We supply firms that protect circuit boards and medical parts with parylene, a film grown from vapour under vacuum.
We want our own floor-standing parylene deposition system that one operator can run. We expect to sell 25 a year.

1. One batch is 20 kg of parts, each up to 270 mm across and 70 mm high. They stay near room temperature and are coated evenly.
2. One charge is 500 g of dimer powder, 0.9 litres loose. It sublimes between 90 and 175 °C and splits at 680 to 700 °C. Until the splitting zone is hot, the powder must stay below 75 °C.
3. The empty system reaches 0.05 mbar or lower. Unused vapour must be caught before the pump.
4. If power or compressed air fails, the chamber stays shut off from both the pump and the room.
5. Installed and closed, it fits 3.0 m long, 1.1 m deep and 2.0 m high, and weighs at most 550 kg. Customers' goods lifts take nothing longer than 2.1 m, and it has to be rolled in.
6. In daily running nobody lifts more than 15 kg at once. Surfaces where film builds up must be within reach for peeling.
7. Sites offer 120/208 V three-phase at 30 A, dry air at 6 bar and liquid nitrogen in dewars. There is no cooling water. The pump's exhaust leaves at the back by a KF25 flange.
8. Covers over heaters, mains or pump that are opened for loading or routine service need a tool, and opening them cuts heaters and pump.
9. Build cost is to stay under $60,000, with no more than $5,000 of special tooling for the whole product.
10. The maker is a sheet-metal and stainless fabrication shop with its own turning and milling. Its largest lathe swings 800 mm, and it has no foundry.

---

## What the brief asks of the machine

Powder, hot zone, parts and cold trap must follow one another in one vacuum line. The main loads are:

- **Air on the lid.** Over a 450 mm seal it is π/4 × 0.45² × 101,000 = 16 kN. Vacuum can hold the lid, so it needs no clamps.
- **Heat.** A steel tube heated by 670 K over 0.86 m grows 0.86 × 17×10⁻⁶ × 670 ≈ 10 mm. With its warm ends I allow 13 mm.
- **Failure.** Both valves must shut by themselves.

## A line too long for the lift

| Choice | Alternative | Why it loses | Chosen |
|---|---|---|---|
| Layout | One cabinet | Generator and chamber alone take 2.38 m; the lift takes 2.1 m | Generator 1,752 mm long, with a docked cart for chamber and trap |
| Layout | Upright stack | Vaporizer 420 + furnace 940 + chamber 610 = 1,970 mm, before wheels and drive | Horizontal line, 883 mm above the floor |
| Lid | Flat plate, 8 mm | 11.7 kg without a window; 99 MPa uncut, and a window hole roughly doubles that, close to yield | 3 mm dome in a turned ring, about 12 kg |
| Trap | Refrigerated chiller | Adds a costly unit and load on the supply, though sites have nitrogen | Open probe filled by hand |
| Foreline valve | Direct solenoid | Must pull over 600 N through 12 mm | Air cylinder opens, spring shuts |

Generator and cart stand on eight castors. Feet bring the two KF50 flanges into line. Three M8 bolts in 14 mm holes then tie the frames, tightened last so that the joint carries no weight.

## Keeping the powder cool, then warm

The foil boat is a half cylinder 96 mm wide and 320 mm long. It holds ½ × π × 47.7² × 319 = 1.14 litres.

The furnace must be hot first, and its glow would reach the boat. Six screens in the tube are open above and below in turn. Each leaves over 1,000 mm² for vapour, and apart from a one-millimetre sliver at the wall no straight line leads through. The vaporizer is left mostly unlagged so that it sheds conducted heat. Three 400 W bands, a door heater and a neck tape later warm the whole path, so dimer finds no cold spot.

## A furnace tube that can grow

The tube is 76.1 × 3 mm in 310 stainless, for scaling resistance at 700 °C. Air pressure stresses it by only 0.101 × 38 / 3 = 1.3 MPa. Two 2 kW coils heat 860 mm of it inside fibre board. About 0.4 kW holds the temperature, and the rest is for heating up.

The line is clamped beside the chamber and slides near the door. There a steel band round an insulating collar runs in a saddle with 2 mm of play. Clamping both ends would leave the growth nowhere to go.

The KF50 joint between furnace and chamber lies outside the panels, beside a heater set for up to 175 °C. Bare, it can burn a hand. Two folded sheets, screwed to the cart's deck, cover it from front and back. They stand 8 mm clear of the clamp above and at least 15 mm beside it. Gaps of 4 mm to the chamber and 6 mm to the end panel keep fingers out, and slots in the top let warm air escape.

## Chamber, fixture and even film

The chamber is 440 mm inside and 610 mm deep. Its rim, 486 mm across, is turned after welding. The outlet pipe then reaches 345 mm from the axis, so the work swings 690 mm, within the shop's 800 mm. Vapour enters behind a baffle whose holes grow from 4 to 8 mm away from the inlet.

Six tiers of 360 mm turn at 5 rpm. Together they carry 25 kg of parts. With 11 kg of steel, that stresses the turntable at the hub's edge by at most 6 × 354 × 133 / (2π × 32 × 6²) = 39 MPa, against a yield of 240 MPa. A loaded tier weighs about 6 kg and lifts out alone. Between the handles a circle of 308 mm is free. Clear height is 87.5 mm, or 78 mm over the hub on the lowest tier.

## Catching vapour and shutting the pump off

Gas passes down a 17 mm gap round the 63.5 mm nitrogen probe. A filling hose hung loose in the probe could jump out. So an 8 mm pipe stands in it, held by a strap with two M5 screws, and the hose's union grips the pipe. Beside the pipe the 16 mm collar leaves π/4 × (16² − 8²) = 151 mm² for the gas to escape. The union is undone before the probe comes out. The pump is a two-stage vane pump of 30 m³/h. For about 110 litres, the ideal time to 0.05 mbar is 0.11/30 × 3,600 × ln(1,013/0.05) ≈ 130 s.

The valve spring is compressed by 24 mm at 17.7 N/mm, which gives 425 N. A vented pump pushes back with π/4 × 44.5² × 0.101 = 157 N. Fully open, the spring asks 637 N, and the whole valve 690 N. At 6 bar the cylinder has 1,762 mm² × 0.6 = 1,057 N before friction, and 950 N after it.

## Making 25 a year without dies

The tooling limit rules out die castings and press tools. Laser, brake, lathe and welding give nearly every shape, and spinning needs only simple formers.

| Pieces | Material | Process | What it asks of the shape |
|---|---|---|---|
| Frames | S235 tube, mostly 38 × 38 × 2.5 | Sawn, drilled, welded, powder coated | Few sections, straight or mitred cuts |
| Panels, hood, deck, joint guard | DC01, 1.5 mm | Laser, brake | Open corners, one bend radius |
| Chamber, lid ring | 304 | Rolled or cut, welded, then seal faces turned | Stock left on the seal faces |
| Lid dome, door shield | 304 | Spun | Round |
| Vaporizer door and flange | 304 | Laser blank, milled | Flat plate |
| Furnace tube, screens | 310 | Sawn, laser, welded | Plain tube and discs |
| Furnace lining | Ceramic fibre board | Routed | Split on the tube's axis |
| Turntable, hub | 6061 | Laser, turned | Light, flat |
| Trap, foreline | 304 tube | Sawn, bent, welded | Standard clamp joints |

Chamber, baffle and tiers are electropolished, so that film peels off. Pump, valves other than the foreline valve, heaters, gauge, switchgear, computer, hoses, clamps and castors are bought.

## Order of assembly

1. Weld and coat the frames; fit castors and feet.
2. Weld the vacuum parts, with the screens in the tube before the reducer closes it. Turn rim and lid afterwards, then leak test.
3. Close bands and furnace round the tube, slide the line in on its bearers, fit pump, computer, electrics and console, and wire them.
4. Build the cart: deck, chamber with drive, trap, foreline, then baffle, turntable, tiers, lid and probe.
5. Level and dock it, close the clamps, then tighten the dock bolts, screw the guard over the hot joint and plug in the cart's cable.
6. Close the remaining panels, and test earths and interlocks.

## Check against the brief

1. **Batch:** met for load and size: 25 kg, 308 mm, 78 mm at the lowest tier, for 20 kg, 270 mm and 70 mm. Evenness and part temperature are to be tested.
2. **Dimer:** volume met, 1.14 litres for 0.9. The boat is estimated to stay under 65 °C while it waits, with 75 °C allowed; this, the vaporizer's 90 to 175 °C and the furnace's 680 to 700 °C are to be tested.
3. **Vacuum:** designed for 0.02 mbar; pressure and trapping are to be tested.
4. **Failure:** met. Springs shut the foreline and vent valves. A vented pump still leaves 425 − 157 = 268 N on the first one's seat, and room air presses the second shut.
5. **Size:** met. About 2,620 × 915 × 1,720 mm closed, within 3.0 × 1.1 × 2.0 m; the generator rolls in about 1.9 m long with its hose on, under the lift's 2.1 m. Mass is estimated at 450 kg of 550 kg, to be weighed.
6. **Lifts:** met by estimate, with the lid heaviest at 12 kg of 15 kg. Baffle, tiers and probe come out, and the trap parts at its clamps. Reach to the chamber's floor, 610 mm below the rim, isn't shown; a short operator must try it before release.
7. **Supplies:** met. The heaviest phase carries 22 A of 30 A, 6 bar opens the foreline valve, nitrogen comes from a dewar, there is no water, and the exhaust ends in KF25 at the back.
8. **Covers:** met. The load door and both generator front panels need a tool, and their switches cut heaters and pump. Boat, pump oil, filters and switchgear are reached through them. Rear sheets, end panel and the hot joint's guard need tools but have no switch; routine service leaves them shut.
9. **Cost:** not costed. The hand-filled probe, laser-cut parts and bought electrics serve it. Before release the parts list must be priced against $60,000, and special tooling such as the spinning formers against $5,000.
10. **Maker:** met. The largest swing, the welded chamber with its outlet pipe, is 690 mm of 800 mm, and the shop casts nothing.

Some weak spots stay open. The operator tops up nitrogen every half hour; a splash burns skin, and the gas can thin the air in a small room. Each system must therefore ship with a steel filling hose that has its hand valve at the dewar, with gloves for liquid nitrogen, a face shield and an oxygen alarm. None of these is in the parts list yet, and customers must still be asked for their room's size and ventilation. The alarm must hang in the room and work before the first filling. How much the probe spits while it fills is to be tested. Docking needs careful levelling. The guard over the hot joint must come off before undocking, when the joint has cooled; how warm the guard itself gets is to be tested. The gauge takes a new metal gasket at each change.

design.py (build123d, millimetres) builds the pieces and their assembly, and ends with product, the parts list, where each made piece names the folder of its shop programs. Its other words: bodies: what moves as one, the first standing still; joins: how the copies of a body hold; joints: a tree, each at 0 in the pose drawn; stops: copies that meet at the end of a range; couples: gears, screws, belts and cables; springs: their two ends; order: each copy with the way it comes from, and how far; show: about six seconds of the product at work; carries: the load of its use; yearly: how many are made in a year; spec: the ratings, loads, sizes and flows of such a product; drives: what moves each axis; tools: tool points with their payload; harnesses: wires and cables with their ends, holds and runs, cut to length. Part 1 of 8:

FILE: design.py
"""Parylene deposition system: a vapour generator cabinet with a docked chamber cart and cold trap."""

from math import cos, radians, sin, sqrt, tan

from build123d import *


# Frames and skin. x runs from the generator's left end, y from the front face.
TUBE, TUBE_R = 38, 4
TUBE_WALL, RAIL, HEAD_HOLE, SLEEVE_D = 2.5, 20, {5: 10, 6: 12}, 14
SHEET, BEND_R, RELIEF, PAN, GAP = 1.5, 1.5, 0.3, 18, 2
GEN_L, CART_L, DEPTH, DOCK_GAP = 1752, 626, 826, 6
BASE_Z, HEAD_Z, EAVE_Z, DECK_Z, BACK_Z = 86, 1029, 1054, 757, 1049
SLOPE, SLOPE_ANGLE = 177, 45
SILL_Z, TOP_Z = BASE_Z + TUBE, EAVE_Z + SLOPE
HALF, MITRE, CORNER_MITRE = TUBE / 2, SLOPE_ANGLE / 2, 45
MITRE_RUN = HALF * tan(radians(MITRE))
GEN_X, MID_Y = GEN_L / 2, DEPTH / 2
CART_X0 = GEN_L + DOCK_GAP
CART_X, CART_X1 = CART_X0 + CART_L / 2, CART_X0 + CART_L
GEN_SPAN, CART_SPAN, CROSS_SPAN = GEN_L - 2 * TUBE, CART_L - 2 * TUBE, DEPTH - 2 * TUBE
MULLION_L = HEAD_Z - TUBE - SILL_Z
FLOOR_T = 2
FLOOR_Z = SILL_Z + FLOOR_T
DOCK_BOLT_Y, DOCK_CABLE_UP, DOCK_PLUG_HOLE = 150, 80, 40
# To dock, the feet bring the two KF50 flanges into line, and the hot line is slid up to the chamber before its anchor is clamped.
# The three dock bolts have 3 of play all round for this; tightened last, they keep the cart's weight off the vacuum joint.
DOCK_TIE_Z, DOCK_BORE, DOCK_SLEEVE_D, DOCK_SLEEVE_HOLE, DOCK_WASHER_T = 690, 14, 20, 20.5, 4
DOCK_SOCKET_D, DOCK_SOCKET_L, DOCK_SOCKET_SIDE, DOCK_SOCKET_T, DOCK_SOCKET_SCREWS = 23, 56, 36, 3, (28, 28)

# Castors and levelling feet, measured from a corner of the frame
CASTOR_PLATE_T, CASTOR_AT, FOOT_AT = 8, (120, 78), (54, 26)
CASTOR_H = BASE_Z - CASTOR_PLATE_T
CASTOR_PITCH, WHEEL_D, WHEEL_W, TRAIL = 64, 63, 28, 28
FOOT_LIFT, FOOT_D = 38, 40
FOOT_L = 100  # on the floor, a foot has 14 of thread left to level with

# Service panels
PANEL_Z = SILL_Z + GAP
FRONT_W, FRONT_H = 835, 900
FRONT_PULL, FRONT_LATCH, WARNING_UP = (264, 806), (156, 850), 767
CART_PANEL_W, CART_PANEL_H, CART_LATCH = CART_SPAN - 2 * GAP, DECK_Z - TUBE - GAP - PANEL_Z, (253, 513)
CART_PULL_UP, SIDE_LATCH_UP, END_LATCH = 496, 569, (351, 786)
TRAP_POST_W, TRAP_POST_T = 150, 8
SIDE_W = (CROSS_SPAN - TRAP_POST_W) / 2 - 2 * GAP
SIDE_Y = (CROSS_SPAN + TRAP_POST_W) / 4
PIN_IN, FRONT_PIN, CART_PIN, SIDE_PIN, END_PIN = 11, 300, 170, 100, 250
PULL_W, PULL_H, PULL_CUT = 92, 35, (86, 29)
LATCH_D, LATCH_HEAD_D, CAM_REACH, CAM_T = 22, 29, 35, 4
WARNING_W, WARNING_H, WARNING_T, WARNING_RIVETS = 88, 49, 1, (78, 39)
PORT_HOLE_D, BLANK_UP, BLANK_SCREWS = 126, 946, (50, 28)
REAR_W, REAR_H, REAR_Z, REAR_SCREW = 867, 935, 92, (422, 300)
REAR_X = GEN_X - HALF - REAR_SCREW[0]
REAR_MID_Z = REAR_Z + REAR_H / 2
FAN, FAN_DEEP, FAN_PITCH, FAN_Z, GUARD_T, GLAND_Z = 120, 38, 105, 880, 2, 300
TAB_W, TAB_H = 20, 30
LOAD_CUT, LOAD_DOOR, LOAD_PAN, LOAD_HINGE_PITCH = (280, 220), (310, 250), 12, 160
LOAD_LATCH = LOAD_CUT[0] / 2 - 22
PANEL_SWITCH_X, PANEL_SWITCH_Z, SWITCH_TAB_T = 45, 940, 3  # either side of the front mullion

# Console
MONITOR_WELL, PRINTER_WELL = (100, 595, 360, 1051), (806, 1287, 540, 1098)  # left, right, back, floor
SHELF_Z, SHELF_Y, SHELF_LIP = 1124, 72, 14
HOOD_SCREWS, HOOD_SCREW_IN = (-800, -120, 800), 28
SLIDE_T, SLIDE_L, SLIDE_Y, SLIDE_Z, TRAY_TRAVEL = 12.7, 300, 45, 1078, 200
SLIDE_OUTER_HOLES, SLIDE_INNER_HOLES = (20, 280), (-30, 120)
TRAY_Y, TRAY_Z, TRAY_DEPTH, TRAY_CHEEK, TRAY_LIP = -15, 1056, 300, 45, 10
WELL_X, WELL_W = (MONITOR_WELL[0] + MONITOR_WELL[1]) / 2, MONITOR_WELL[1] - MONITOR_WELL[0]
TRAY_W = WELL_W - 2 * SLIDE_T
KEYBOARD_AT, MOUSE_AT = (-42, 40), (171, 115)
CONTROL_X, CONTROL_UP, CONTROL_W, CONTROL_H, CONTROL_T, CONTROL_STUDS = 700, 147, 180, 186, 2, (160, 166)
BUTTON_X, BUTTON_ROWS = 37, (25, -51)
TOWER_AT, TOWER_D, TOWER_POLE, LENS_H = (244, 600), 42, 359, 30
DOUBLER, DOUBLER_T, TOWER_THREAD_L = (200, 90), 4, 18
MONITOR_AT, MONITOR_SWIVEL, MONITOR_TILT = (345, 250), -7, 13
MONITOR_SOCKET_UP, MONITOR_SOCKETS, PRINTER_BAY = 60, (70, 108), (142, 150)
PRINTER_AT, PRINTER_W, PRINTER_DEPTH, PRINTER_H = (1055, 300), 450, 220, 138
GROMMET_D, MONITOR_GROMMET, TRAY_GROMMET, PRINTER_GROMMET = 40, (200, 125), (120, 30), (150, 60)
DISCONNECT_X, DISCONNECT_Z, LEVER_ANGLE, LEVER_L = 262, 780, -48, 140

# Hot line
LINE_Z, BEARER_Z, BEARER_Y = 883, 740, 135
VAPORIZER_D, VAPORIZER_WALL, VAPORIZER_X, VAPORIZER_L = 101.6, 2.1, 110, 420
DOOR_D, DOOR_T, DOOR_FLANGE_T, DOOR_EAR, KNUCKLE_W, KNUCKLE_R = 140, 12, 16, 90, 24, 5
SHIELD_D, SHIELD_H, SHIELD_T, SHIELD_BEND, SHIELD_PCD = 108, 20, 1, 3, 126
DOOR_HEATER_T, DOOR_LEAD_AT, DOOR_LEAD_HOLE = 3, (36, 0), 12.5
PYRO_D, PYRO_WALL, PYRO_X, PYRO_L = 76.1, 3, 566, 1124
SOCKET = 4  # how far a tube enters its flange
REDUCER_X = VAPORIZER_X + DOOR_FLANGE_T - SOCKET + VAPORIZER_L
FURNACE_X, LINING_L, LINING_W, LINING_BORE, PLUG_T = 1140, 860, 240, 100, 40
FURNACE_L, CASE_FLANGE, FURNACE_POSTS = LINING_L + 2 * PLUG_T, 146, (-420, 0, 420)
ELEMENT_D, ELEMENT_R, ELEMENT_ANGLES, TAIL_R, COIL_ROD_D, COIL_ROD_L, COIL_ROD_SEAT = 10, 52, (-67.5, -22.5, 22.5, 67.5), 66, 6, 900, 23
LINING_SCREW_D, LINING_SCREW_L, LINING_PILOT, LINING_SCREW_AT, GUARD_SCREW_AT = 4.8, 70, 3.8, (70, -98), (103, -50)
TAIL_GUARD_W, TAIL_GUARD_H, TAIL_GUARD_OUT, TAIL_GUARD_FOOT = 176, 100, 44, 25
SADDLE_T, SADDLE_CAP_T, SADDLE_X, CAP_SCREW_Y, THREAD_L = 10, 15, (266, 1650), (98, 62), 16  # the guide, then the anchor
LINE_SUPPORTS = (*SADDLE_X, *[FURNACE_X + post for post in FURNACE_POSTS])
# Door, bands and neck tape heat the dimer's whole way to the furnace, and no steel support touches it.
# Screens keep the furnace's glow off the boat, and the bare vaporizer sheds what the wall conducts: unheated, the boat stays under 65 C.
SCREEN_X, SCREEN_COUNT, SCREEN_PITCH, SCREEN_D, SCREEN_EDGE, SCREEN_ROD_D, SCREEN_ROD_OUT = 580, 6, 25, 69, 12, 6, 3
BAND_X, BAND_L, BAND_BOX_L, THERMOCOUPLE_X = (140, 275, 410), 130, 80, (-40, 40)
BAND_LUG_Z = LINE_Z - VAPORIZER_D / 2 - 14
BOAT_X, BOAT_D, BOAT_L, BOAT_FOIL = 150, 96, 320, 0.3
BAND_T, BAND_SLIT, BAND_EAR, BAND_SCREW_AT = 4, 4, 10, (30, 100)
BAND_R, BAND_MIDDLES = VAPORIZER_D / 2 + BAND_T, [x + BAND_L / 2 for x in BAND_X]
JACKET_T, JACKET_L, STRAP_W, STRAP_T = 26, 54.5, 8, 0.3
JACKET_X, JACKET_R = sum(BAND_MIDDLES[:2]) / 2, BAND_R + JACKET_T
WEAR_BAND_W, WEAR_BAND_T, GUIDE_PLAY = 50, 0.5, 2  # hot, the line grows 13 toward the door, and the wear band slides in the guide
GUIDE_BORE = 2 * (JACKET_R + WEAR_BAND_T) + GUIDE_PLAY
REDUCER_LAND, NECK_HEATER_END, NECK_HEATER_T = 10, 615, 3
OUTLET_HEATER_X, OUTLET_HEATER_L, OUTLET_HEATER_T, OUTLET_LAP = 1719, 25, 1.5, 5
OUTLET_MIDDLE = OUTLET_HEATER_X + OUTLET_HEATER_L / 2

# Chamber
CHAMBER_D, CHAMBER_WALL, RIM_D, RIM_T, RIM_Z = 450, 5, 486, 16, 956
CHAMBER_DEPTH, CHAMBER_FLOOR_T, CHAMBER_BOLTS = 610, 20, (240, 300)
CHAMBER_R, BORE_R = CHAMBER_D / 2, CHAMBER_D / 2 - CHAMBER_WALL
BED_Z = RIM_Z - CHAMBER_DEPTH
UNDER_Z = BED_Z - CHAMBER_FLOOR_T
LID_T, DOME_R, DOME_T, DOME_TOP, HANDLE_X, HANDLE_W, HANDLE_TOP = 18, 480, 3, 70, 180, 96, 70
DOME_CENTRE = DOME_TOP - DOME_R
LID_GUIDE_W, LID_GUIDE_H, LID_GUIDE_T, LID_GUIDE_ANGLES = 19, 32, 8, (60, 180, 300)
LID_GUIDE_SEAT, LID_GUIDE_RELIEF, LID_GUIDE_FOOT, LID_GUIDE_THREAD_L, LID_LEAD = 1, 1.3, 7, 9.5, 2.5
VIEW_D, VIEW_BORE, VIEW_NECK, VIEW_PCD, VIEW_FLANGE_T, RETAINER_T = 140, 86, 96, 118, 12, 16
PANE_D, PANE_T, CUSHION_T = 102, 10, 1
PANE_SEAT_T, PANE_PLAY = 0.5, 0.2  # vacuum draws the pane onto a PTFE seat; the retainer closes on steel and never clamps it
VIEW_Z, VIEW_REACH, VIEW_NOZZLE_L, LID_VIEW_TILT, LID_VIEW_RISE, LID_NOZZLE_L = 849, 275, 61, 19, 17, 23
INLET_D, INLET_X, OUTLET_D, OUTLET_X, PIPE_D, PIPE_WALL = 57, 1801, 53, 2416, 41, 1.5
GAUGE_ANGLE, GAUGE_REACH, GAUGE_PORT_D, SLOT_W, SLOT_REACH, FLAP_T = 240, 307, 12.7, 38, 350, 2
BAFFLE_OFF, BAFFLE_H, BAFFLE_POSTS, BAFFLE_POST_D, BAFFLE_THREAD_L = 25, 570, (120, 460), 12, 11
BAFFLE_HALF_W, BAFFLE_WING, BAFFLE_PLAY, BAFFLE_HOLES, BAFFLE_PITCH = 40, 17, 0.5, (8, 6, 4), 30
VENT_X, VENT_NOZZLE_L = 140, 50
JOINT_GUARD_Y, JOINT_GUARD_H, JOINT_GUARD_FOOT, JOINT_GUARD_SCREW_Y, JOINT_GUARD_SCREW_X = 70, 177, 100, 86, (-262, -236)  # from the chamber's axis

# Turntable drive and fixture
SHAFT_D, SHAFT_END_D, BEARING_D, BEARING_W, BEARING_GAP, SEAL_D, SEAL_W = 20, 15, 42, 12, 24, 32, 7
HOUSING_L, HOUSING_PCD, CAP_T, CAP_PCD, MOTOR_PCD, SPACER_D, SPACER_L, GEARHEAD_L = 59, 78, 8, 52, 94, 13, 66, 46
CAP_Z = UNDER_Z - HOUSING_L
MOTOR_Z = CAP_Z - CAP_T - SPACER_L
SHAFT_Z, SHAFT_L, CROSS_PIN_UP = CAP_Z - 32, 150, 128
HUB_Z, HUB_H, HUB_BOSS_D, HUB_PCD = BED_Z + 10, 34, 30, 48
TABLE_D, TABLE_T, DRIVE_PIN_R = 370, 6, 60
TABLE_Z = HUB_Z + HUB_H
FIXTURE_D, FIXTURE_T, FIXTURE_SHELVES, FIXTURE_PITCH, FIXTURE_PCD, FIXTURE_POST_D = 360, 2.5, 6, 90, 330, 10
FIXTURE_HOLE, FIXTURE_PEG_L, FIXTURE_HANDLE_X, FIXTURE_TURN = 7, 8, 158, 45

# Cold trap and bracket
TRAP_X, TRAP_D, TRAP_WALL, TRAP_FLANGE_D, TRAP_FLANGE_T, TRAP_TOP = 2526, 101.6, 2.1, 138, 11, 930
TRAP_JOINTS, FERRULE_D, FERRULE_L, GASKET_T = (432, 514), 119, 13, 2  # 4 inch clamp ferrules, ISO 2852
PROBE_D, PROBE_WALL, PROBE_L, SUMP = 63.5, 1.6, 440, 15
GUIDE_PCD, GUIDE_ANGLE = 122, -25
FILL_PIPE_D, FILL_PIPE_L, FILL_PIPE_DEEP, FILL_STRAP_T, FILL_STRAP_H, FILL_SCREWS = 8, 150, 80, 3, 30, ((0, -45), (0, 45))
BRACKET_Z, BRACKET_L, BRACKET_T, BRACKET_BACK_T, BRACKET_BACK_H = 402, 213, 6, 8, 215
GUSSET_L, GUSSET_H, BRACKET_BOLT_Y, BRACKET_BOLT_Z = 180, 174, 48, (235, 326)
TRAP_BASE, TRAP_BASE_T, TRAP_BASE_SCREWS = (-84, 66), 5, (96, 120)
LUG_Z, LUG_T, JACK_OUT, JACK_L = 163, 15, 19, 80

# Clamp flanges, ISO 2861: outside, recess, bore of the O-ring, largest tube
KF = {16: (30, 17.2, 18, 20), 25: (40, 26.2, 28, 28), 40: (55, 41.2, 42, 44.5), 50: (75, 52.2, 55, 57)}
KF_RIM, KF_RECESS, KF_BACK, KF_WEB, KF_STUB = 3, 2.5, 15, 3.9, 20
# Their clamps: flange, bore, width of the groove at the rim, flank angle
CLAMPS = {**{f"KF{size}": (rim, tube + 3, KF_WEB + 2 * KF_RIM, KF_BACK) for size, (rim, _, _, tube) in KF.items()}, "Trap": (FERRULE_D, TRAP_D + 4, GASKET_T + 2 * KF_RIM, 20)}
WING_NUT_OUT = 26

# Foreline and pump
PUMP_X, FORE_Y, PUMP_Y, PUMP_H, MOUNT_H, MOUNT_STUD, PUMP_FEET_X, PUMP_FEET_Y = 1400, 130, 180, 255, 25, 18, (-220, 160), 100
VALVE_ARM, VALVE_BORE, VALVE_SEAT, VALVE_TOP, VALVE_STROKE, BONNET_D, BONNET_T, BONNET_PCD, STEM_D = 65, 68, -26, 50, 12, 104, 14, 92, 16
POPPET_T, SPRING_D, SPRING_WIRE, SPRING_COILS, SPRING_L, SPRING_FREE = 8, 36, 4.5, 6.5, 64, 88
DRIP_X, DRIP_HALF_W, DRIP_H, DRIP_COLLAR_D, DRIP_COLLAR_WALL = (-270, 295), 130, 20, 42.4, 2  # 2.6 litres, for the pump's 1.5
AIR_INLET_X, AIR_INLET_Z, AIR_INLET_D = 1425, 560, 14
PUMP_Z = FLOOR_Z + SHEET + MOUNT_H
FORE_Z = PUMP_Z + PUMP_H + KF_WEB + VALVE_ARM
RETURN_ANGLE, RETURN_PIPE, RETURN_JOINT, BELLOWS_D = 45, (44, 146), 264, 55
FORE_BEND_R, FILTER_L, DOCK_HOSE_L = 110, 160, 250
STAND_PITCH, STAND_BEARER_W, STAND_FOOT_Y = 220, 76, (-24, 24)
STAND_X = [CART_X + side * STAND_PITCH / 2 for side in (-1, 1)]
FILTER_X = PUMP_X + VALVE_ARM + KF_WEB
DOCK_HOSE_X = FILTER_X + FILTER_L + KF_WEB
FORELINE_X = DOCK_HOSE_X + DOCK_HOSE_L + KF_WEB
EXHAUST_X, EXHAUST_Y, EXHAUST_D, MIST_L = 1480, 230, 25, 110
PIPE_CLAMP_L, PIPE_CLAMP_W, PIPE_CLAMP_H, PIPE_CLAMP_PITCH = 50, 30, 18, 33  # each half; DIN 3015-1, group 3
PIPE_CLAMP_Y = (0, 120)
EXHAUST_Z = BEARER_Z - TUBE - LUG_T - PIPE_CLAMP_H
EXHAUST_FOOT_Z = PUMP_Z + PUMP_H + MIST_L + 2 * KF_WEB

# Electrics. Places on the mounting plate count from its middle.
PLATE_X, PLATE_Y, PLATE_Z, PLATE_W, PLATE_H, PLATE_T, PLATE_POST_X = 370, 232, 560, 620, 800, 2.5, 275
PLATE_SCREW_ROWS = (-380, 380)
DIN_X, DIN_L, SHORT_DIN_L, DIN_H, DIN_ROWS, DIN_SCREW_IN = -20, 480, 340, 7.5, (DISCONNECT_Z - PLATE_Z, 30, -155, -318), 12
DUCT_W, DUCT_H, DUCT_WALL, DUCT_ROWS, FINGER_PITCH, FINGER_GAP, FINGER_ROOT = 40, 60, 2, (310, 125, -65, -250), 20, 12, 8
RISER_X = [DIN_X + side * ((DIN_L + DUCT_W) / 2 + GAP) for side in (-1, 1)]
RISER_Y, RISER_L = (DUCT_ROWS[0] + DUCT_ROWS[-1]) / 2, DUCT_ROWS[0] - DUCT_ROWS[-1] + DUCT_W
MODULE, ENTRY_Z, COMB_Z, COMB_POLES = 18, 20, 32, 8  # a breaker's pole; heights over the rail at which wires and busbar enter
# Width, height, depth and poles a side
RAIL_CASES = {"Disconnect switch": (54, 90, 70, 3), "Circuit breaker": (35.8, 86, 70, 2), "Motor starter": (45, 90, 78, 3), "Contactor": (45, 80, 90, 5),
              "Power supply": (60, 110, 113, 6), "Safety relay": (45, 100, 112, 8), "Controller": (110, 100, 75, 20), "Thermocouple module": (70, 100, 75, 10),
              "Limit controller": (45, 90, 100, 4), "Solid state relay": (30, 80, 45, 3), "Distribution block": (54, 76, 50, 6), "Fuse module": (62, 90, 70, 12),
              "Rail outlet": (45, 76, 60, 3), "Heater terminals": (105.4, 56, 45, 17), "Mains terminals": (72, 56, 45, 6), "Motor driver": (40, 60, 70, 8),
              "Pump terminals": (20.8, 56, 45, 4), "Terminal strip": (168, 56, 45, 40), "Thermocouple terminals": (41.6, 56, 45, 8)}
# Each device by its tag: kind, rail and place
DEVICES = {"Q2": ("Motor starter", 0, -233), "Q1": ("Disconnect switch", 0, DISCONNECT_X - PLATE_X),
           **{f"F{k + 1}": ("Circuit breaker", 0, 2 * MODULE * k - 58) for k in range(4)}, "F5": ("Circuit breaker", 0, -191), "F6": ("Circuit breaker", 0, -155),
           "K1": ("Contactor", 1, -191), "K2": ("Contactor", 1, -237), "K4": ("Contactor", 1, -145), "G1": ("Power supply", 1, -88), "K3": ("Safety relay", 1, -31),
           "A1": ("Controller", 1, 47), "A2": ("Thermocouple module", 1, 138), "A3": ("Limit controller", 1, 197),
           **{f"V{k + 1}": ("Solid state relay", 2, 40 * k - 240) for k in range(5)}, "X4": ("Distribution block", 2, -30), "F7": ("Fuse module", 2, 33),
           **{f"X{k + 5}": ("Rail outlet", 2, 47 * k + 90) for k in range(3)},
           "X2": ("Heater terminals", 3, -200), "X1": ("Mains terminals", 3, -104), "X8": ("Pump terminals", 3, -56),
           "T1": ("Motor driver", 3, -18), "X3": ("Terminal strip", 3, 91), "X9": ("Thermocouple terminals", 3, 198)}
CABLE_NOTCH, TIE_MOUNT_H, EARTH_LUG_T, EARTH_WASHER_T = (520, 50), 6, 1, 0.7
PLATE_STUDS, FLOOR_STUDS, WELL_STUD = [(-282, -320), (-200, 360)], [(296, 130), (110, 150)], (-180, 150)
# Earth studs of the covers, and their mates on the floor: left rear sheet, both front panels, right end panel, right rear sheet
REAR_STUD, PANEL_STUDS, BOND_STUDS = (235, 110), (240, -180, 150), [(200, 720), (700, 100), (1110, 100), (1652, 563), (1070, 720)]
LOAD_DOOR_STUD, LEFT_END_STUD = (-60, -90), (-60, -190)  # from the middle of the load opening
TUBE_BOND_X, CART_BOND_Z, CHAMBER_STUD = 160, (1040, 960), (-40, 90)
BOARD_AT, BOARD_W, BOARD_H, BOARD_T, BOARD_HOLES, STANDOFF_L = (150, 220), 110, 90, 1.6, (100, 80), 20
BOARD_BLOCKS = {f"J{k + 1}": FINGER_PITCH * (k - 1.5) for k in range(4)}
COMPUTER_AT, COMPUTER_SHELF_H, COMPUTER_SCREWS, COMPUTER_SHELF_SCREWS = (690, 430), 120, (220, 160), (284, 200)

WASHER_T, GROOVE_MID = 1.6, 1.15  # a 3 mm O-ring lies in a groove 2.3 deep
DOVETAIL_CORD, DOVETAIL_MOUTH, DOVETAIL_FLOOR, DOVETAIL_DEEP, DOVETAIL_ANGLE, DOVETAIL_ENTRY = 3.5, 3, 6, 2.8, 60, 6.2  # squeezed 20%, the ring fills 78%
CLEAR = {3: 3.4, 4: 4.5, 5: 5.5, 6: 6.6, 8: 9, 12: 13}
PITCH = {3: 0.5, 4: 0.7, 5: 0.8, 6: 1, 8: 1.25, 10: 1.5, 12: 1.75}
TAP_DRILL = {3: 2.5, 4: 3.3, 5: 4.2, 6: 5, 8: 6.8, 12: 10.2}
RIVET_NUT_HOLE, RIVET_NUT_THREAD, CLINCH_HOLE = {5: 7, 6: 9}, (-5, -13), {3: 4.2, 4: 5.4, 5: 6.4}
WELD_NUT_HOLE, WELD_NUT_H, WELD_STUD_FLANGE = 8, 5, 1.5
SPANNER = {3: 5.5, 4: 7, 5: 8, 6: 10, 8: 13, 12: 18}
BOLT_HEAD = {6: 4, 8: 5.3, 12: 7.5}
RIGHT, LEFT, BACK, FRONT, UP, DOWN = (1, 0, 0), (-1, 0, 0), (0, 1, 0), (0, -1, 0), (0, 0, 1), (0, 0, -1)
CUT = Mode.SUBTRACT


# Features

def at(origin, z=UP, x=None):
    """The place whose z axis points along z."""
    return Plane(origin, x_dir=x or (BACK if abs(z[0]) == 1 else RIGHT if z[0] == 0 else UP), z_dir=z).location


def corners(wide, high, x=0, y=0):
    return [(x + i * wide / 2, y + j * high / 2) for i in (-1, 1) for j in (-1, 1)]


def pair(x, y=0):
    return [(-x, y), (x, y)]


def bolt_circle(d, count, start=45):
    return [(d / 2 * cos(radians(start + 360 * k / count)), d / 2 * sin(radians(start + 360 * k / count))) for k in range(count)]


def block(x0, x1, y0, y1, z0, z1, mode=Mode.ADD):
    with Locations((min(x0, x1), min(y0, y1), min(z0, z1))):
        Box(abs(x1 - x0), abs(y1 - y0), abs(z1 - z0), align=Align.MIN, mode=mode)


def rods(d, starts, way, length, mode=Mode.ADD):
    if starts:
        with Locations([at(start, way) for start in starts]):
            Cylinder(d / 2, length, align=(Align.CENTER, Align.CENTER, Align.MIN), mode=mode)


def drill(d, starts, way, depth):
    rods(d, starts, way, depth, CUT)


def pointed_holes(wall, starts, way):
    """Blind holes with a wall of (radius, depth), which end in the drill's point."""
    r, end = wall[-1]
    hole = revolve(outline([(0, 0), *wall, (0, end + 0.6 * r)], Plane.XZ), Axis.Z, mode=Mode.PRIVATE)
    with Locations([at(start, way) for start in starts]):
        add(hole, mode=CUT)


def drill_blind(d, starts, way, depth):
    pointed_holes([(d / 2, 0), (d / 2, depth)], starts, way)


def tap(d, starts, way, depth):
    """Blind threads; the core hole goes two pitches further."""
    core = TAP_DRILL[d] / 2
    pointed_holes([(d / 2, 0), (d / 2, depth), (core, depth), (core, depth + 2 * PITCH[d])], starts, way)


def disc(d, z0, z1, centres=((0, 0),), mode=Mode.ADD):
    rods(d, [(x, y, z0) for x, y in centres], UP, z1 - z0, mode)


def holes(d, z0, z1, centres=((0, 0),)):
    disc(d, z0, z1, centres, CUT)


def slab(wide, high, radius, z0, z1, centres=((0, 0),), mode=Mode.ADD):
    with BuildSketch(Plane.XY.offset(z0)) as plan:
        with Locations(*centres):
            if 2 * radius >= min(wide, high):
                SlotOverall(max(wide, high), min(wide, high), rotation=90 * (high > wide))
            else:
                RectangleRounded(wide, high, radius)
    extrude(plan.sketch, z1 - z0, dir=UP, mode=mode)


def hexagon(flats, z0, z1, mode=Mode.ADD):
    with BuildSketch(Plane.XY.offset(z0)) as plan:
        RegularPolygon(flats / 2, 6, major_radius=False)
    extrude(plan.sketch, z1 - z0, dir=UP, mode=mode)


def outline(points, plane=Plane.XY):
    """A face through points (u, v), or (u, v, radius) where the corner is rounded."""
    with BuildSketch(plane) as face:
        Polygon(*[p[:2] for p in points], align=None)
        for p in points:
            if len(p) > 2:
                fillet(face.vertices().sort_by_distance((*p[:2], 0))[0], p[2])
    return face.sketch


def prism(points, start, end, plane=Plane.XY, mode=Mode.ADD):
    extrude(outline(points, plane.offset(start)), end - start, dir=plane.z_dir, mode=mode)


def turned(profile, mode=Mode.ADD):
    """A profile of (radius, z) turned about z."""
    revolve(outline(profile, Plane.XZ), Axis.Z, mode=mode)


def symmetric(half):
    """A half outline and its mirror image across u = 0."""
    return [*half, *[(-p[0], *p[1:]) for p in reversed(half)]]


def folded(line, t=SHEET, radius=BEND_R):
    """The section of a bent sheet: one face follows the line, the metal lies to its left."""
    points = [Vector(p) for p in line]
    ways = [(b - a).normalized() for a, b in zip(points, points[1:])]
    near, far = [], []
    for p, before, after in zip(points, [ways[0], *ways], [*ways, ways[-1]]):
        q = p + Vector(UP).cross(before + after) * (t / (1 + before.dot(after)))
        turn = before.cross(after).Z
        radii = [(), ()] if abs(turn) < 1e-6 else [(radius + t,), (radius,)][::1 if turn > 0 else -1]
        near.append((p.X, p.Y, *radii[0]))
        far.append((q.X, q.Y, *radii[1]))
    return near + far[::-1]


def rectangle(x0, x1, y0, y1):
    return [(x0, y0), (x1, y0), (x1, y1), (x0, y1)]


def pan(edge, depths, way=-1):
    """A sheet with its outer face on z = 0 and a flange folded along each side of the anticlockwise edge; open corners."""
    bend, points = BEND_R + SHEET, [Vector(p) for p in edge]
    ways = [(b - a).normalized() for a, b in zip(points, points[1:] + points[:1])]
    inner = [p + Vector(UP).cross(ways[k - 1] + ways[k]) * (bend / (1 + ways[k - 1].dot(ways[k]))) for k, p in enumerate(points)]
    prism([(p.X, p.Y) for p in inner], *sorted((0, way * SHEET)))
    for a, b, along, depth in zip(inner, inner[1:] + inner[:1], ways, depths):
        out = along.cross(Vector(UP))
        with BuildSketch(Plane(a + along * RELIEF, x_dir=out, z_dir=out.cross(Vector(0, 0, way)))) as section:
            with BuildLine():
                RadiusArc((0, 0), (bend, bend), -bend)
                Polyline((bend, bend), (bend, depth), (BEND_R, depth), (BEND_R, bend))
                RadiusArc((BEND_R, bend), (0, SHEET), BEND_R)
                Line((0, SHEET), (0, 0))
            make_face()
        extrude(section.sketch, (b - a).length - 2 * RELIEF, dir=along)


def bent_rod(points, radius, d, wall=0):
    with BuildLine(mode=Mode.PRIVATE) as path:
        FilletPolyline(*points, radius=radius)
    with BuildSketch(Plane(points[0], z_dir=Vector(points[1]) - Vector(points[0]))) as section:
        Circle(d / 2)
        if wall:
            Circle(d / 2 - wall, mode=CUT)
    sweep(section.sketch, path.wire())


def kf_end(size, neck, bore, z=0, way=-1):
    """The profile of a clamp flange from its bore to its neck; the face lies at z, the neck toward way."""
    rim, recess = KF[size][0] / 2, KF[size][1] / 2
    back = KF_RIM + (rim - neck / 2) * tan(radians(KF_BACK))
    return [(r, z + way * h) for r, h in [(bore / 2, KF_RECESS), (recess, KF_RECESS), (recess, 0), (rim, 0), (rim, KF_RIM), (neck / 2, back)]]


def dovetail(r):
    """A groove in the face z = 0 that keeps its O-ring captive. The hole by which the cutter enters also vents it."""
    mouth, floor = DOVETAIL_MOUTH / 2, DOVETAIL_FLOOR / 2
    land = DOVETAIL_DEEP - (floor - mouth) * tan(radians(DOVETAIL_ANGLE))
    turned([(r + u, z) for u, z in symmetric([(mouth, 0), (mouth, land), (floor, DOVETAIL_DEEP)])], CUT)
    holes(DOVETAIL_ENTRY, 0, DOVETAIL_DEEP, [(0, -r)])


def round_tube(d, wall, length):
    with BuildPart() as tube:
        disc(d, 0, length)
        holes(d - 2 * wall, 0, length)
    return tube.part


def turned_piece(profile):
    with BuildPart() as piece:
        turned(profile)
    return piece.part


# Standard parts

def shank(d, length):
    return [(0, -length), (d / 2 - 0.4, -length), (d / 2, 0.4 - length), (d / 2, 0)]


def make_cap_screw(d, length):
    head, key = {3: (5.5, 2.5), 4: (7, 3), 5: (8.5, 4), 6: (10, 5), 8: (13, 6)}[d]
    with BuildPart() as screw:
        turned([*shank(d, length), (head / 2, 0), (head / 2, 0.9 * d), (head / 2 - 0.1 * d, d), (0, d)])
        hexagon(key, 0.45 * d, d, CUT)
    return screw.part


def make_button_screw(d, length):
    head, high, key = {3: (5.7, 1.65, 2), 4: (7.6, 2.2, 2.5), 5: (9.5, 2.75, 3), 6: (10.5, 3.3, 4)}[d]
    with BuildPart() as screw:
        turned([*shank(d, length), (head / 2, 0), (head / 2, 0.15 * high), (0.4 * head, 0.8 * high, 0.7 * high), (0.2 * head, high), (0, high)])
        hexagon(key, 0.4 * high, high, CUT)
    return screw.part


def make_tapping_screw(d, length):
    with BuildPart() as screw:
        turned([(0, -length), (0.1 * d, -length), (d / 2, 0.8 * d - length), (d / 2, 0), (0.95 * d, 0), (0.95 * d, 0.5 * d), (0.65 * d, 0.8 * d), (0, 0.8 * d)])
        for wide, high in ((d, 1), (1, d)):
            block(-wide / 2, wide / 2, -high / 2, high / 2, 0.3 * d, d, CUT)
    return screw.part


def make_hex_bolt(d, length):
    with BuildPart() as bolt:
        turned([*shank(d, length), (0, 0)])
        hexagon(SPANNER[d], 0, BOLT_HEAD[d])
    return bolt.part


def make_set_screw(d, length):
    with BuildPart() as screw:
        turned([*shank(d, length), (0, 0)])
        hexagon(d / 2, -d / 2, 0, CUT)
    return screw.part


def make_nut(d, high, flats=None):
    with BuildPart() as nut:
        hexagon(flats or SPANNER[d], 0, high)
        holes(d, 0, high)
    return nut.part


def make_washer():
    return round_tube(16, 3.8, WASHER_T)


def make_toothed_washer():
    with BuildPart() as washer:
        with BuildSketch():
            Circle(5.5)
            Circle(3.2, mode=CUT)
            with PolarLocations(5.5, 8):
                Rectangle(2, 1.6, mode=CUT)
        extrude(amount=EARTH_WASHER_T)
    return washer.part


def make_clinch_nut(d):
    (body, high), neck = {3: (6.3, 1.5), 4: (7.9, 2), 5: (8.7, 2)}[d], CLINCH_HOLE[d]
    return turned_piece([(d / 2, -0.9), (neck / 2, -0.9), (neck / 2, 0), (body / 2, 0), (body / 2, high), (d / 2, high)])


def make_weld_nut():
    with BuildPart() as nut:
        hexagon(11, 0, WELD_NUT_H)
        disc(WELD_NUT_HOLE - 0.1, -0.9, 0)
        holes(6, -0.9, WELD_NUT_H)
    return nut.part


def make_weld_stud():
    return turned_piece([(0, 0), (6, 0), (6, WELD_STUD_FLANGE), (3, WELD_STUD_FLANGE), (3, 15.5), (2.5, 16), (0, 16)])


def make_rivet_nut(d):
    """As set in a tube's wall, with its bulge behind it."""
    r, (start, end) = RIVET_NUT_HOLE[d] / 2, RIVET_NUT_THREAD  # the thin head sinks into the hole's edge
    return turned_piece([(r - 0.7, 0), (r, 0), (r, -TUBE_WALL), (r + 1, -TUBE_WALL), (r + 1, start + 1), (r, start + 1), (r, end), (d / 2, end), (d / 2, start), (r - 0.7, start)])


def make_grooved_pin(d, length, start, end):
    r, swell = d / 2, d / 2 + 0.03
    return turned_piece([(0, 0), (r - 0.5, 0), (r, 0.5), (r, start + 1), (swell, start + 1.5), (swell, end - 1.5), (r, end - 1), (r, length - 0.5), (r - 0.5, length), (0, length)])


def make_round(d, length):
    with BuildPart() as piece:
        disc(d, 0, length)
    return piece.part


def make_stud(d, length):
    return turned_piece([(0, 0), (d / 2, 0), (d / 2, length - 0.5), (d / 2 - 0.5, length), (0, length)])


def make_rivet(d, grip):
    head, high = 0.87 * d, 0.6 * d
    return turned_piece([(0, high), (0.8 * head, high, 1.5), (head, 0), (d / 2, 0), (d / 2, -grip), (head, -grip), (0.8 * head, -grip - high, 1.5), (0, -grip - high)])


def make_o_ring(bore, cord):
    with BuildPart() as ring:
        Torus((bore + cord) / 2, cord / 2)
    return ring.part


def make_centring_ring(size):
    lip, web, bore = KF[size][1] / 2 - 0.1, KF[size][2] / 2, KF[size][1] / 2 - 1.1
    half = KF_WEB / 2
    return turned_piece([(bore, -half - 2), (lip, -half - 2), (lip, -half), (web, -half), (web, half), (lip, half), (lip, half + 2), (bore, half + 2)])


def clamp_radius(kind):
    return CLAMPS[kind][0] / 2 + 5.2


def clamp_half(kind, side):
    """Half of a hinged clamp ring, with the hinge toward -x and the lug for the bolt toward +x."""
    flange, bore, groove, flank = CLAMPS[kind]
    outer, slope = clamp_radius(kind), tan(radians(flank))
    mouth, floor = groove / 2 + (flange - bore) / 2 * slope, groove / 2 - 2.2 * slope
    face = round(mouth) + 2
    turned([(bore / 2, -face), (outer, -face, 2.5), (outer, face, 2.5), (bore / 2, face), (bore / 2, mouth), (outer - 3, floor), (outer - 3, -floor), (bore / 2, -mouth)])
    block(-2 * outer, 2 * outer, side, -2 * side * outer, -2 * face, 2 * face, CUT)
    slab(15, 7, 2, -5, 5, [(outer + 4.8, side * 4.5)])
    if kind == "Trap":  # a riveted link joins the segments of the large clamp
        slab(24, 8, 4, -5, 5, [(0, side * (outer + 1.5))])
        disc(4, -6, 6, pair(8, side * (outer + 2)))


def make_clamp_back(kind):
    outer = clamp_radius(kind)
    with BuildPart() as back:
        clamp_half(kind, 1)
        slab(8, 15, 4, -5, 5, [(-outer - 1.5, 3.5)])
        rods(5, [(outer + 7, 2, 0)], FRONT, 36)
    return back.part


def make_clamp_front(kind):
    outer = clamp_radius(kind)
    with BuildPart() as front:
        clamp_half(kind, -1)
        slab(8, 11, 2, -5, 5, [(-outer - 1.5, -6.5)])
        holes(8.2, -5.1, 5.1, [(-outer - 1.5, 0)])
        rods(10, [(outer + 7, -8, 0)], FRONT, WING_NUT_OUT - 8)
        drill(CLEAR[5], [(outer + 7, 0, 0)], FRONT, WING_NUT_OUT)
    return front.part


def make_wing_nut():
    with BuildPart() as nut:
        turned([(0, 0), (5, 0), (4, 6.5), (0, 6.5)])
        prism(symmetric([(4, 2), (9.5, 6), (12.5, 11.5), (8.5, 13), (3.6, 6)]), -1, 1, Plane.XZ)
        holes(5, 0, 6.5)
    return nut.part


# Frames. A tube lies along x about its middle; a mitre lengthens its +y side.

def frame_tube(length, wide=TUBE, high=TUBE, start=0, end=0):
    with BuildSketch(Plane.YZ) as section:
        RectangleRounded(wide, high, TUBE_R)
        RectangleRounded(wide - 2 * TUBE_WALL, high - 2 * TUBE_WALL, TUBE_R - TUBE_WALL, mode=CUT)
    extrude(section.sketch, length / 2 + wide, both=True)
    for side, mitre in ((-1, start), (1, end)):
        split(bisect_by=Plane((side * length / 2, 0, 0), z_dir=(-side * cos(radians(mitre)), sin(radians(mitre)), 0)))


def plain_tube(length, **section):
    with BuildPart() as tube:
        frame_tube(length, **section)
    return tube.part


def pin_seats(places):
    """Holes in a sill's top for the pins that its panels stand on; the outside is -y."""
    holes(6, 0, HALF, [(x, PIN_IN - HALF) for x in places])


def foot_holes(span):
    holes(CLEAR[12], -HALF, HALF, pair(span / 2 + TUBE - FOOT_AT[0], FOOT_AT[1] - HALF))


def screw_seats(d, places, y=0):
    """For screws that bear on the top wall; their heads pass the lower one."""
    holes(CLEAR[d], 0, HALF, [(x, y) for x in places])
    holes(HEAD_HOLE[d], -HALF, 0, [(x, y) for x in places])


def rear_sheet_holes():
    drill(RIVET_NUT_HOLE[5], [(side * REAR_X + k * REAR_SCREW[1], 0, 0) for side in (-1, 1) for k in (-1, 0, 1)], FRONT, HALF)


POST_L = EAVE_Z - BASE_Z - MITRE_RUN


def make_front_post():
    return plain_tube(POST_L, end=MITRE)


def make_rear_post():
    with BuildPart() as post:
        frame_tube(POST_L, end=MITRE)
        drill(RIVET_NUT_HOLE[5], [(REAR_MID_Z - BASE_Z - POST_L / 2, 0, 0)], BACK, HALF)
        holes(DOCK_BORE, -HALF, 0, [(DOCK_TIE_Z - BASE_Z - POST_L / 2, 0)])  # for the upper dock boss; in the left post a vent for welding
    return post.part


def make_slope_tube():
    return plain_tube(SLOPE / sin(radians(SLOPE_ANGLE)) - 2 * MITRE_RUN, start=MITRE, end=MITRE)


def make_ridge_tube():
    return plain_tube(DEPTH - 2 * SLOPE - 2 * MITRE_RUN, start=MITRE, end=MITRE)


def make_front_sill():
    with BuildPart() as sill:
        frame_tube(GEN_SPAN)
        foot_holes(GEN_SPAN)
        pin_seats([i * (FRONT_W + GAP) / 2 + j * FRONT_PIN for i in (-1, 1) for j in (-1, 1)])
    return sill.part


def make_rear_sill():
    with BuildPart() as sill:
        frame_tube(GEN_SPAN)
        foot_holes(GEN_SPAN)
        rear_sheet_holes()
    return sill.part


def make_cross_tube():
    return plain_tube(CROSS_SPAN)


def make_dock_sill():
    with BuildPart() as sill:
        frame_tube(CROSS_SPAN)
        pin_seats((-END_PIN, END_PIN))
        drill(DOCK_BORE, [(x, 0, 0) for x in (-DOCK_BOLT_Y, DOCK_BOLT_Y)], FRONT, HALF)
    return sill.part


def make_pump_bearer():
    with BuildPart() as bearer:
        frame_tube(CROSS_SPAN)
        holes(RIVET_NUT_HOLE[6], 0, HALF, [(PUMP_Y - MID_Y + side * PUMP_FEET_Y, 0) for side in (-1, 1)])
    return bearer.part


def make_front_header():
    with BuildPart() as header:
        frame_tube(GEN_SPAN, wide=RAIL)
        screw_seats(5, HOOD_SCREWS)
    return header.part


def make_rear_header():
    with BuildPart() as header:
        frame_tube(GEN_SPAN)
        screw_seats(5, [-x for x in HOOD_SCREWS], HOOD_SCREW_IN - HALF)
        rear_sheet_holes()
    return header.part


def make_front_mullion():
    return plain_tube(MULLION_L, high=RAIL)


def make_rear_mullion():
    with BuildPart() as mullion:
        frame_tube(MULLION_L, high=RAIL)
        holes(RIVET_NUT_HOLE[5], 0, RAIL / 2, [(REAR_MID_Z - SILL_Z - MULLION_L / 2, side * (REAR_X - REAR_SCREW[0] - 3)) for side in (-1, 1)])
    return mullion.part


def make_end_rail():
    return plain_tube(CROSS_SPAN, wide=RAIL)


def make_line_bearer():
    with BuildPart() as bearer:
        frame_tube(GEN_SPAN)
        screw_seats(6, [x - GEN_X for x in LINE_SUPPORTS])
    return bearer.part


PLATE_POST_L = HEAD_Z - TUBE - FLOOR_Z


def make_plate_post():
    with BuildPart() as post:
        frame_tube(PLATE_POST_L, high=RAIL)
        holes(RIVET_NUT_HOLE[6], 0, RAIL / 2, [(PLATE_Z + row - FLOOR_Z - PLATE_POST_L / 2, 0) for row in PLATE_SCREW_ROWS])
        holes(CLEAR[6], 0, RAIL / 2, [(PLATE_Z + y - FLOOR_Z - PLATE_POST_L / 2, -x - PLATE_POST_X) for x, y in DUCT_SCREWS if x == RISER_X[0]])
    return post.part


def pump_feet(x=0, y=0):
    return [(x + foot, y + side * PUMP_FEET_Y) for foot in PUMP_FEET_X for side in (-1, 1)]


def make_cabinet_floor():
    wide, deep = GEN_SPAN / 2 - GAP, MID_Y - RAIL - 4
    with BuildPart() as floor:
        block(-wide, wide, -deep, deep, 0, FLOOR_T)
        slab(60, 26, 4, 0, FLOOR_T, corners(2 * wide, 2 * deep), CUT)
        slab(TUBE + 10, 38, 4, 0, FLOOR_T, [(0, -deep)], CUT)
        holes(HEAD_HOLE[6], 0, FLOOR_T, pump_feet(PUMP_X - GEN_X, PUMP_Y - MID_Y))
        holes(CLINCH_HOLE[4], 0, FLOOR_T, corners(*COMPUTER_SHELF_SCREWS, COMPUTER_AT[0] - GEN_X, COMPUTER_AT[1] - MID_Y))
        holes(6, 0, FLOOR_T, [(x - GEN_X, y - MID_Y) for x, y in FLOOR_STUDS + BOND_STUDS])
    return floor.part


def make_castor_plate():
    """Its origin is the frame's corner; turned over, it serves the other hand."""
    half = CASTOR_PLATE_T / 2
    with BuildPart() as plate:
        prism([(*p, 6) for p in rectangle(12, CASTOR_AT[0] + 44, 12, CASTOR_AT[1] + 44)], -half, half)
        holes(6, -half, half, corners(CASTOR_PITCH, CASTOR_PITCH, *CASTOR_AT))
        holes(12, -half, half, [FOOT_AT])
    return plate.part


def make_panel_pin():
    return turned_piece([(0, -TUBE_WALL), (2.95, -TUBE_WALL), (2.95, 0), (5, 0), (5, GAP), (3, GAP), (3, GAP + 2), (1.5, GAP + 7), (0, GAP + 7)])


def make_dock_boss():
    return turned_piece([(4, -10), (6.9, -10), (6.9, 0), (12, 0), (12, DOCK_GAP), (4, DOCK_GAP)])


def make_dock_sleeve():
    return round_tube(DOCK_SLEEVE_D, (DOCK_SLEEVE_D - DOCK_BORE) / 2, SLEEVE_L)


def dock_holes(places):
    """For the dock bolts and their sleeves; the generator lies toward +y."""
    drill(DOCK_BORE, [(x, 0, 0) for x in places], BACK, HALF)
    drill(DOCK_SLEEVE_HOLE, [(x, 0, 0) for x in places], FRONT, HALF)


def make_cart_front_post():
    return plain_tube(DECK_Z - BASE_Z - HALF, end=CORNER_MITRE)


CART_POST_L = BACK_Z - BASE_Z - HALF


def make_cart_rear_post():
    return plain_tube(CART_POST_L, end=CORNER_MITRE)


def make_cart_dock_post():
    with BuildPart() as post:
        frame_tube(CART_POST_L, end=CORNER_MITRE)
        dock_holes([DOCK_TIE_Z - BASE_Z - CART_POST_L / 2])
    return post.part


def make_cart_top_rail():
    return plain_tube(CART_L - TUBE, start=CORNER_MITRE, end=CORNER_MITRE)


def make_cart_front_sill():
    with BuildPart() as sill:
        frame_tube(CART_SPAN)
        foot_holes(CART_SPAN)
        pin_seats((-CART_PIN, CART_PIN))
    return sill.part


def make_cart_rear_sill():
    with BuildPart() as sill:
        frame_tube(CART_SPAN)
        foot_holes(CART_SPAN)
    return sill.part


def make_cart_left_sill():
    with BuildPart() as sill:
        frame_tube(CROSS_SPAN)
        dock_holes((-DOCK_BOLT_Y, DOCK_BOLT_Y))
    return sill.part


def make_cart_right_sill():
    with BuildPart() as sill:
        frame_tube(CROSS_SPAN)
        pin_seats([i * SIDE_Y + j * SIDE_PIN for i in (-1, 1) for j in (-1, 1)])
    return sill.part


DECK_W, DECK_FOOT_W, DECK_FOOT_L, DECK_SCREW_Y = CART_SPAN - 2 * GAP, 40, 24, 310
LEDGE_T, LEDGE_HOLE, DECK_WASHER_T = 4, 9, 2
DECK_SCREWS = corners(DECK_W - DECK_FOOT_L, 2 * DECK_SCREW_Y)


def make_deck_bearer():
    return plain_tube(CROSS_SPAN)


def make_deck_ledge():
    """Its end toward +x is welded under a deck bearer. The screw has 2 of play all round, to centre the deck in its opening."""
    inner = DECK_FOOT_L / 2 + GAP
    with BuildPart() as ledge:
        prism([(*p, 3) for p in rectangle(-inner, inner + PAN, -DECK_FOOT_W / 2, DECK_FOOT_W / 2)], -LEDGE_T, 0)
        holes(LEDGE_HOLE, -LEDGE_T, 0)
    return ledge.part


def make_deck_rail():
    return plain_tube(CART_SPAN)


def make_foreline_bearer():
    with BuildPart() as bearer:
        frame_tube(CART_SPAN, wide=STAND_BEARER_W)
        for y in STAND_FOOT_Y:
            screw_seats(6, [x - CART_X for x in STAND_X], y)
    return bearer.part


def make_chamber_bearer():
    with BuildPart() as bearer:
        frame_tube(CART_SPAN)
        holes(CLEAR[8], 0, HALF, pair(CHAMBER_BOLTS[0] / 2))
        holes(SLEEVE_D, -HALF, 0, pair(CHAMBER_BOLTS[0] / 2))
    return bearer.part


SLEEVE_L = TUBE - TUBE_WALL


def make_crush_sleeve():
    """It bears on a tube's far wall and is welded flush in the near one, so that a bolt clamps solid steel."""
    return round_tube(SLEEVE_D - 0.2, (SLEEVE_D - 0.2 - CLEAR[8]) / 2, SLEEVE_L)


def make_trap_post():
    """Flat bar in the cart's right side; its outer face is z = 0."""
    with BuildPart() as post:
        block(-TRAP_POST_W / 2, TRAP_POST_W / 2, 0, DECK_Z - TUBE - SILL_Z, -TRAP_POST_T, 0)
        holes(8, -TRAP_POST_T, 0, [p for z in BRACKET_BOLT_Z for p in pair(BRACKET_BOLT_Y, z - SILL_Z)])
    return post.part


def make_jack_lug():
    with BuildPart() as lug:
        prism([(0, -20), (2 * JACK_OUT, -20, 3), (2 * JACK_OUT, 20, 3), (0, 20)], 0, LUG_T)
        holes(12, 0, LUG_T, [(JACK_OUT, 0)])
    return lug.part


def make_corner_tab():
    with BuildPart() as tab:
        block(-TAB_W / 2, TAB_W / 2, -TAB_H / 2, TAB_H / 2, -TAB_W, 0)
        holes(5, -TAB_W, 0)
    return tab.part


def make_panel_stop():
    """In each upper corner behind the cart's front panel; its latches draw the panel against them."""
    with BuildPart() as stop:
        Box(TAB_W, TUBE - PAN, TAB_H)
    return stop.part

# Castors and feet. A castor's origin is the middle of its top face.

def make_castor_mount():
    with BuildPart() as mount:
        slab(80, 80, 6, -2.5, 0)
        turned([(0, -2.5), (21, -2.5), (21, -7), (5, -7), (5, -11.1), (8, -11.1), (8, -13), (0, -13)])
        holes(CLEAR[6], -2.5, 0, corners(CASTOR_PITCH, CASTOR_PITCH))
    return mount.part


AXLE_DOWN = CASTOR_H - WHEEL_D / 2


def make_castor_fork():
    inside, outside = WHEEL_W / 2 + 0.5, WHEEL_W / 2 + 3
    with BuildPart() as fork:
        disc(48, -11, -7)
        for start, end in ((inside, outside), (-outside, -inside)):
            prism([(-16, -9), (TRAIL + 2, -9, 8), (TRAIL + 9, -AXLE_DOWN - 9, 7), (TRAIL - 6, -AXLE_DOWN - 9, 7), (-16, -16)], start, end, Plane.XZ)
        rods(8, [(TRAIL, -outside, -AXLE_DOWN)], BACK, 2 * outside)
        rods(13, [(TRAIL, outside, -AXLE_DOWN), (TRAIL, -outside - 4, -AXLE_DOWN)], BACK, 4)
        disc(4.5, -36, -11, [(TRAIL / 2, side * outside) for side in (-1, 1)])  # a stiffening bead in each cheek
        drill(6, [(TRAIL - 2, -outside, -AXLE_DOWN / 2)], BACK, 2 * outside)
        holes(10.2, -11, -7)
    return fork.part


def make_castor_wheel():
    side = WHEEL_W / 2
    half = [(4.1, side), (10, side), (12, side - 3), (21, side - 3), (23, side), (WHEEL_D / 2, side, 5)]
    return turned_piece([*half, *[(p[0], -p[1], *p[2:]) for p in reversed(half)]])


def make_levelling_foot():
    with BuildPart() as foot:
        turned([(0, 0), (FOOT_D / 2, 0), (FOOT_D / 2, 3), (11, 8), (7, 16), (6, 16), (6, FOOT_L), (0, FOOT_L)])
        hexagon(14, 16, 22)
    return foot.part


# Panels. The outer face is z = 0, y points up, and the origin is the middle of the lower edge.

def service_panel(wide, high, pin, pulls, latches):
    pan(rectangle(-wide / 2, wide / 2, 0, high), [PAN] * 4)
    drill(7, [(x, 0, -PIN_IN) for x in (-pin, pin)], BACK, SHEET)
    slab(*PULL_CUT, 1, -SHEET, 0, pulls, CUT)
    holes(LATCH_D + 0.5, -SHEET, 0, latches)


def earth_stud_hole(x):
    drill(6, [(x, 0, -PIN_IN)], BACK, SHEET)


def front_panel(stud):
    service_panel(FRONT_W, FRONT_H, FRONT_PIN, pair(*FRONT_PULL), pair(*FRONT_LATCH))
    earth_stud_hole(stud)
    holes(3.1, -SHEET, 0, corners(*WARNING_RIVETS, 0, WARNING_UP))


HANDLE_ON_PANEL = (DISCONNECT_X - GEN_X + (FRONT_W + GAP) / 2, DISCONNECT_Z - PANEL_Z)
HANDLE_SCREWS, CATCH_D, CATCH_DEEP, CATCH_PIN_L = (65, 65), 43, 9, 20


def make_left_front_panel():
    with BuildPart() as panel:
        front_panel(PANEL_STUDS[0])
        holes(CATCH_D + 1, -SHEET, 0, [HANDLE_ON_PANEL])
        holes(CLEAR[4], -SHEET, 0, corners(*HANDLE_SCREWS, *HANDLE_ON_PANEL))
    return panel.part


def make_right_front_panel():
    with BuildPart() as panel:
        front_panel(PANEL_STUDS[1])
    return panel.part


def make_cart_front_panel():
    with BuildPart() as panel:
        service_panel(CART_PANEL_W, CART_PANEL_H, CART_PIN, [(0, CART_PULL_UP)], pair(*CART_LATCH))
    return panel.part


def make_side_panel():
    with BuildPart() as panel:
        service_panel(SIDE_W, CART_PANEL_H, SIDE_PIN, [(0, CART_PULL_UP)], [(0, SIDE_LATCH_UP)])
    return panel.part


def make_notched_side_panel():
    """The notch lets it come off past the trap's bellows."""
    with BuildPart() as panel:
        service_panel(SIDE_W, CART_PANEL_H, SIDE_PIN, [(0, CART_PULL_UP)], [(0, SIDE_LATCH_UP)])
        slab(220, 90, 20, -PAN, 0, [(SIDE_W / 2, FORE_Z - PANEL_Z - 8)], CUT)
    return panel.part


def end_outline(gap):
    """The opening of an end frame, less a gap all round."""
    wide, run = CROSS_SPAN / 2 - gap, (TUBE + gap) * tan(radians(MITRE))
    return symmetric([(wide, 0), (wide, EAVE_Z - run - SILL_Z - gap), (MID_Y - SLOPE - run, TOP_Z - TUBE - SILL_Z - 2 * gap)])
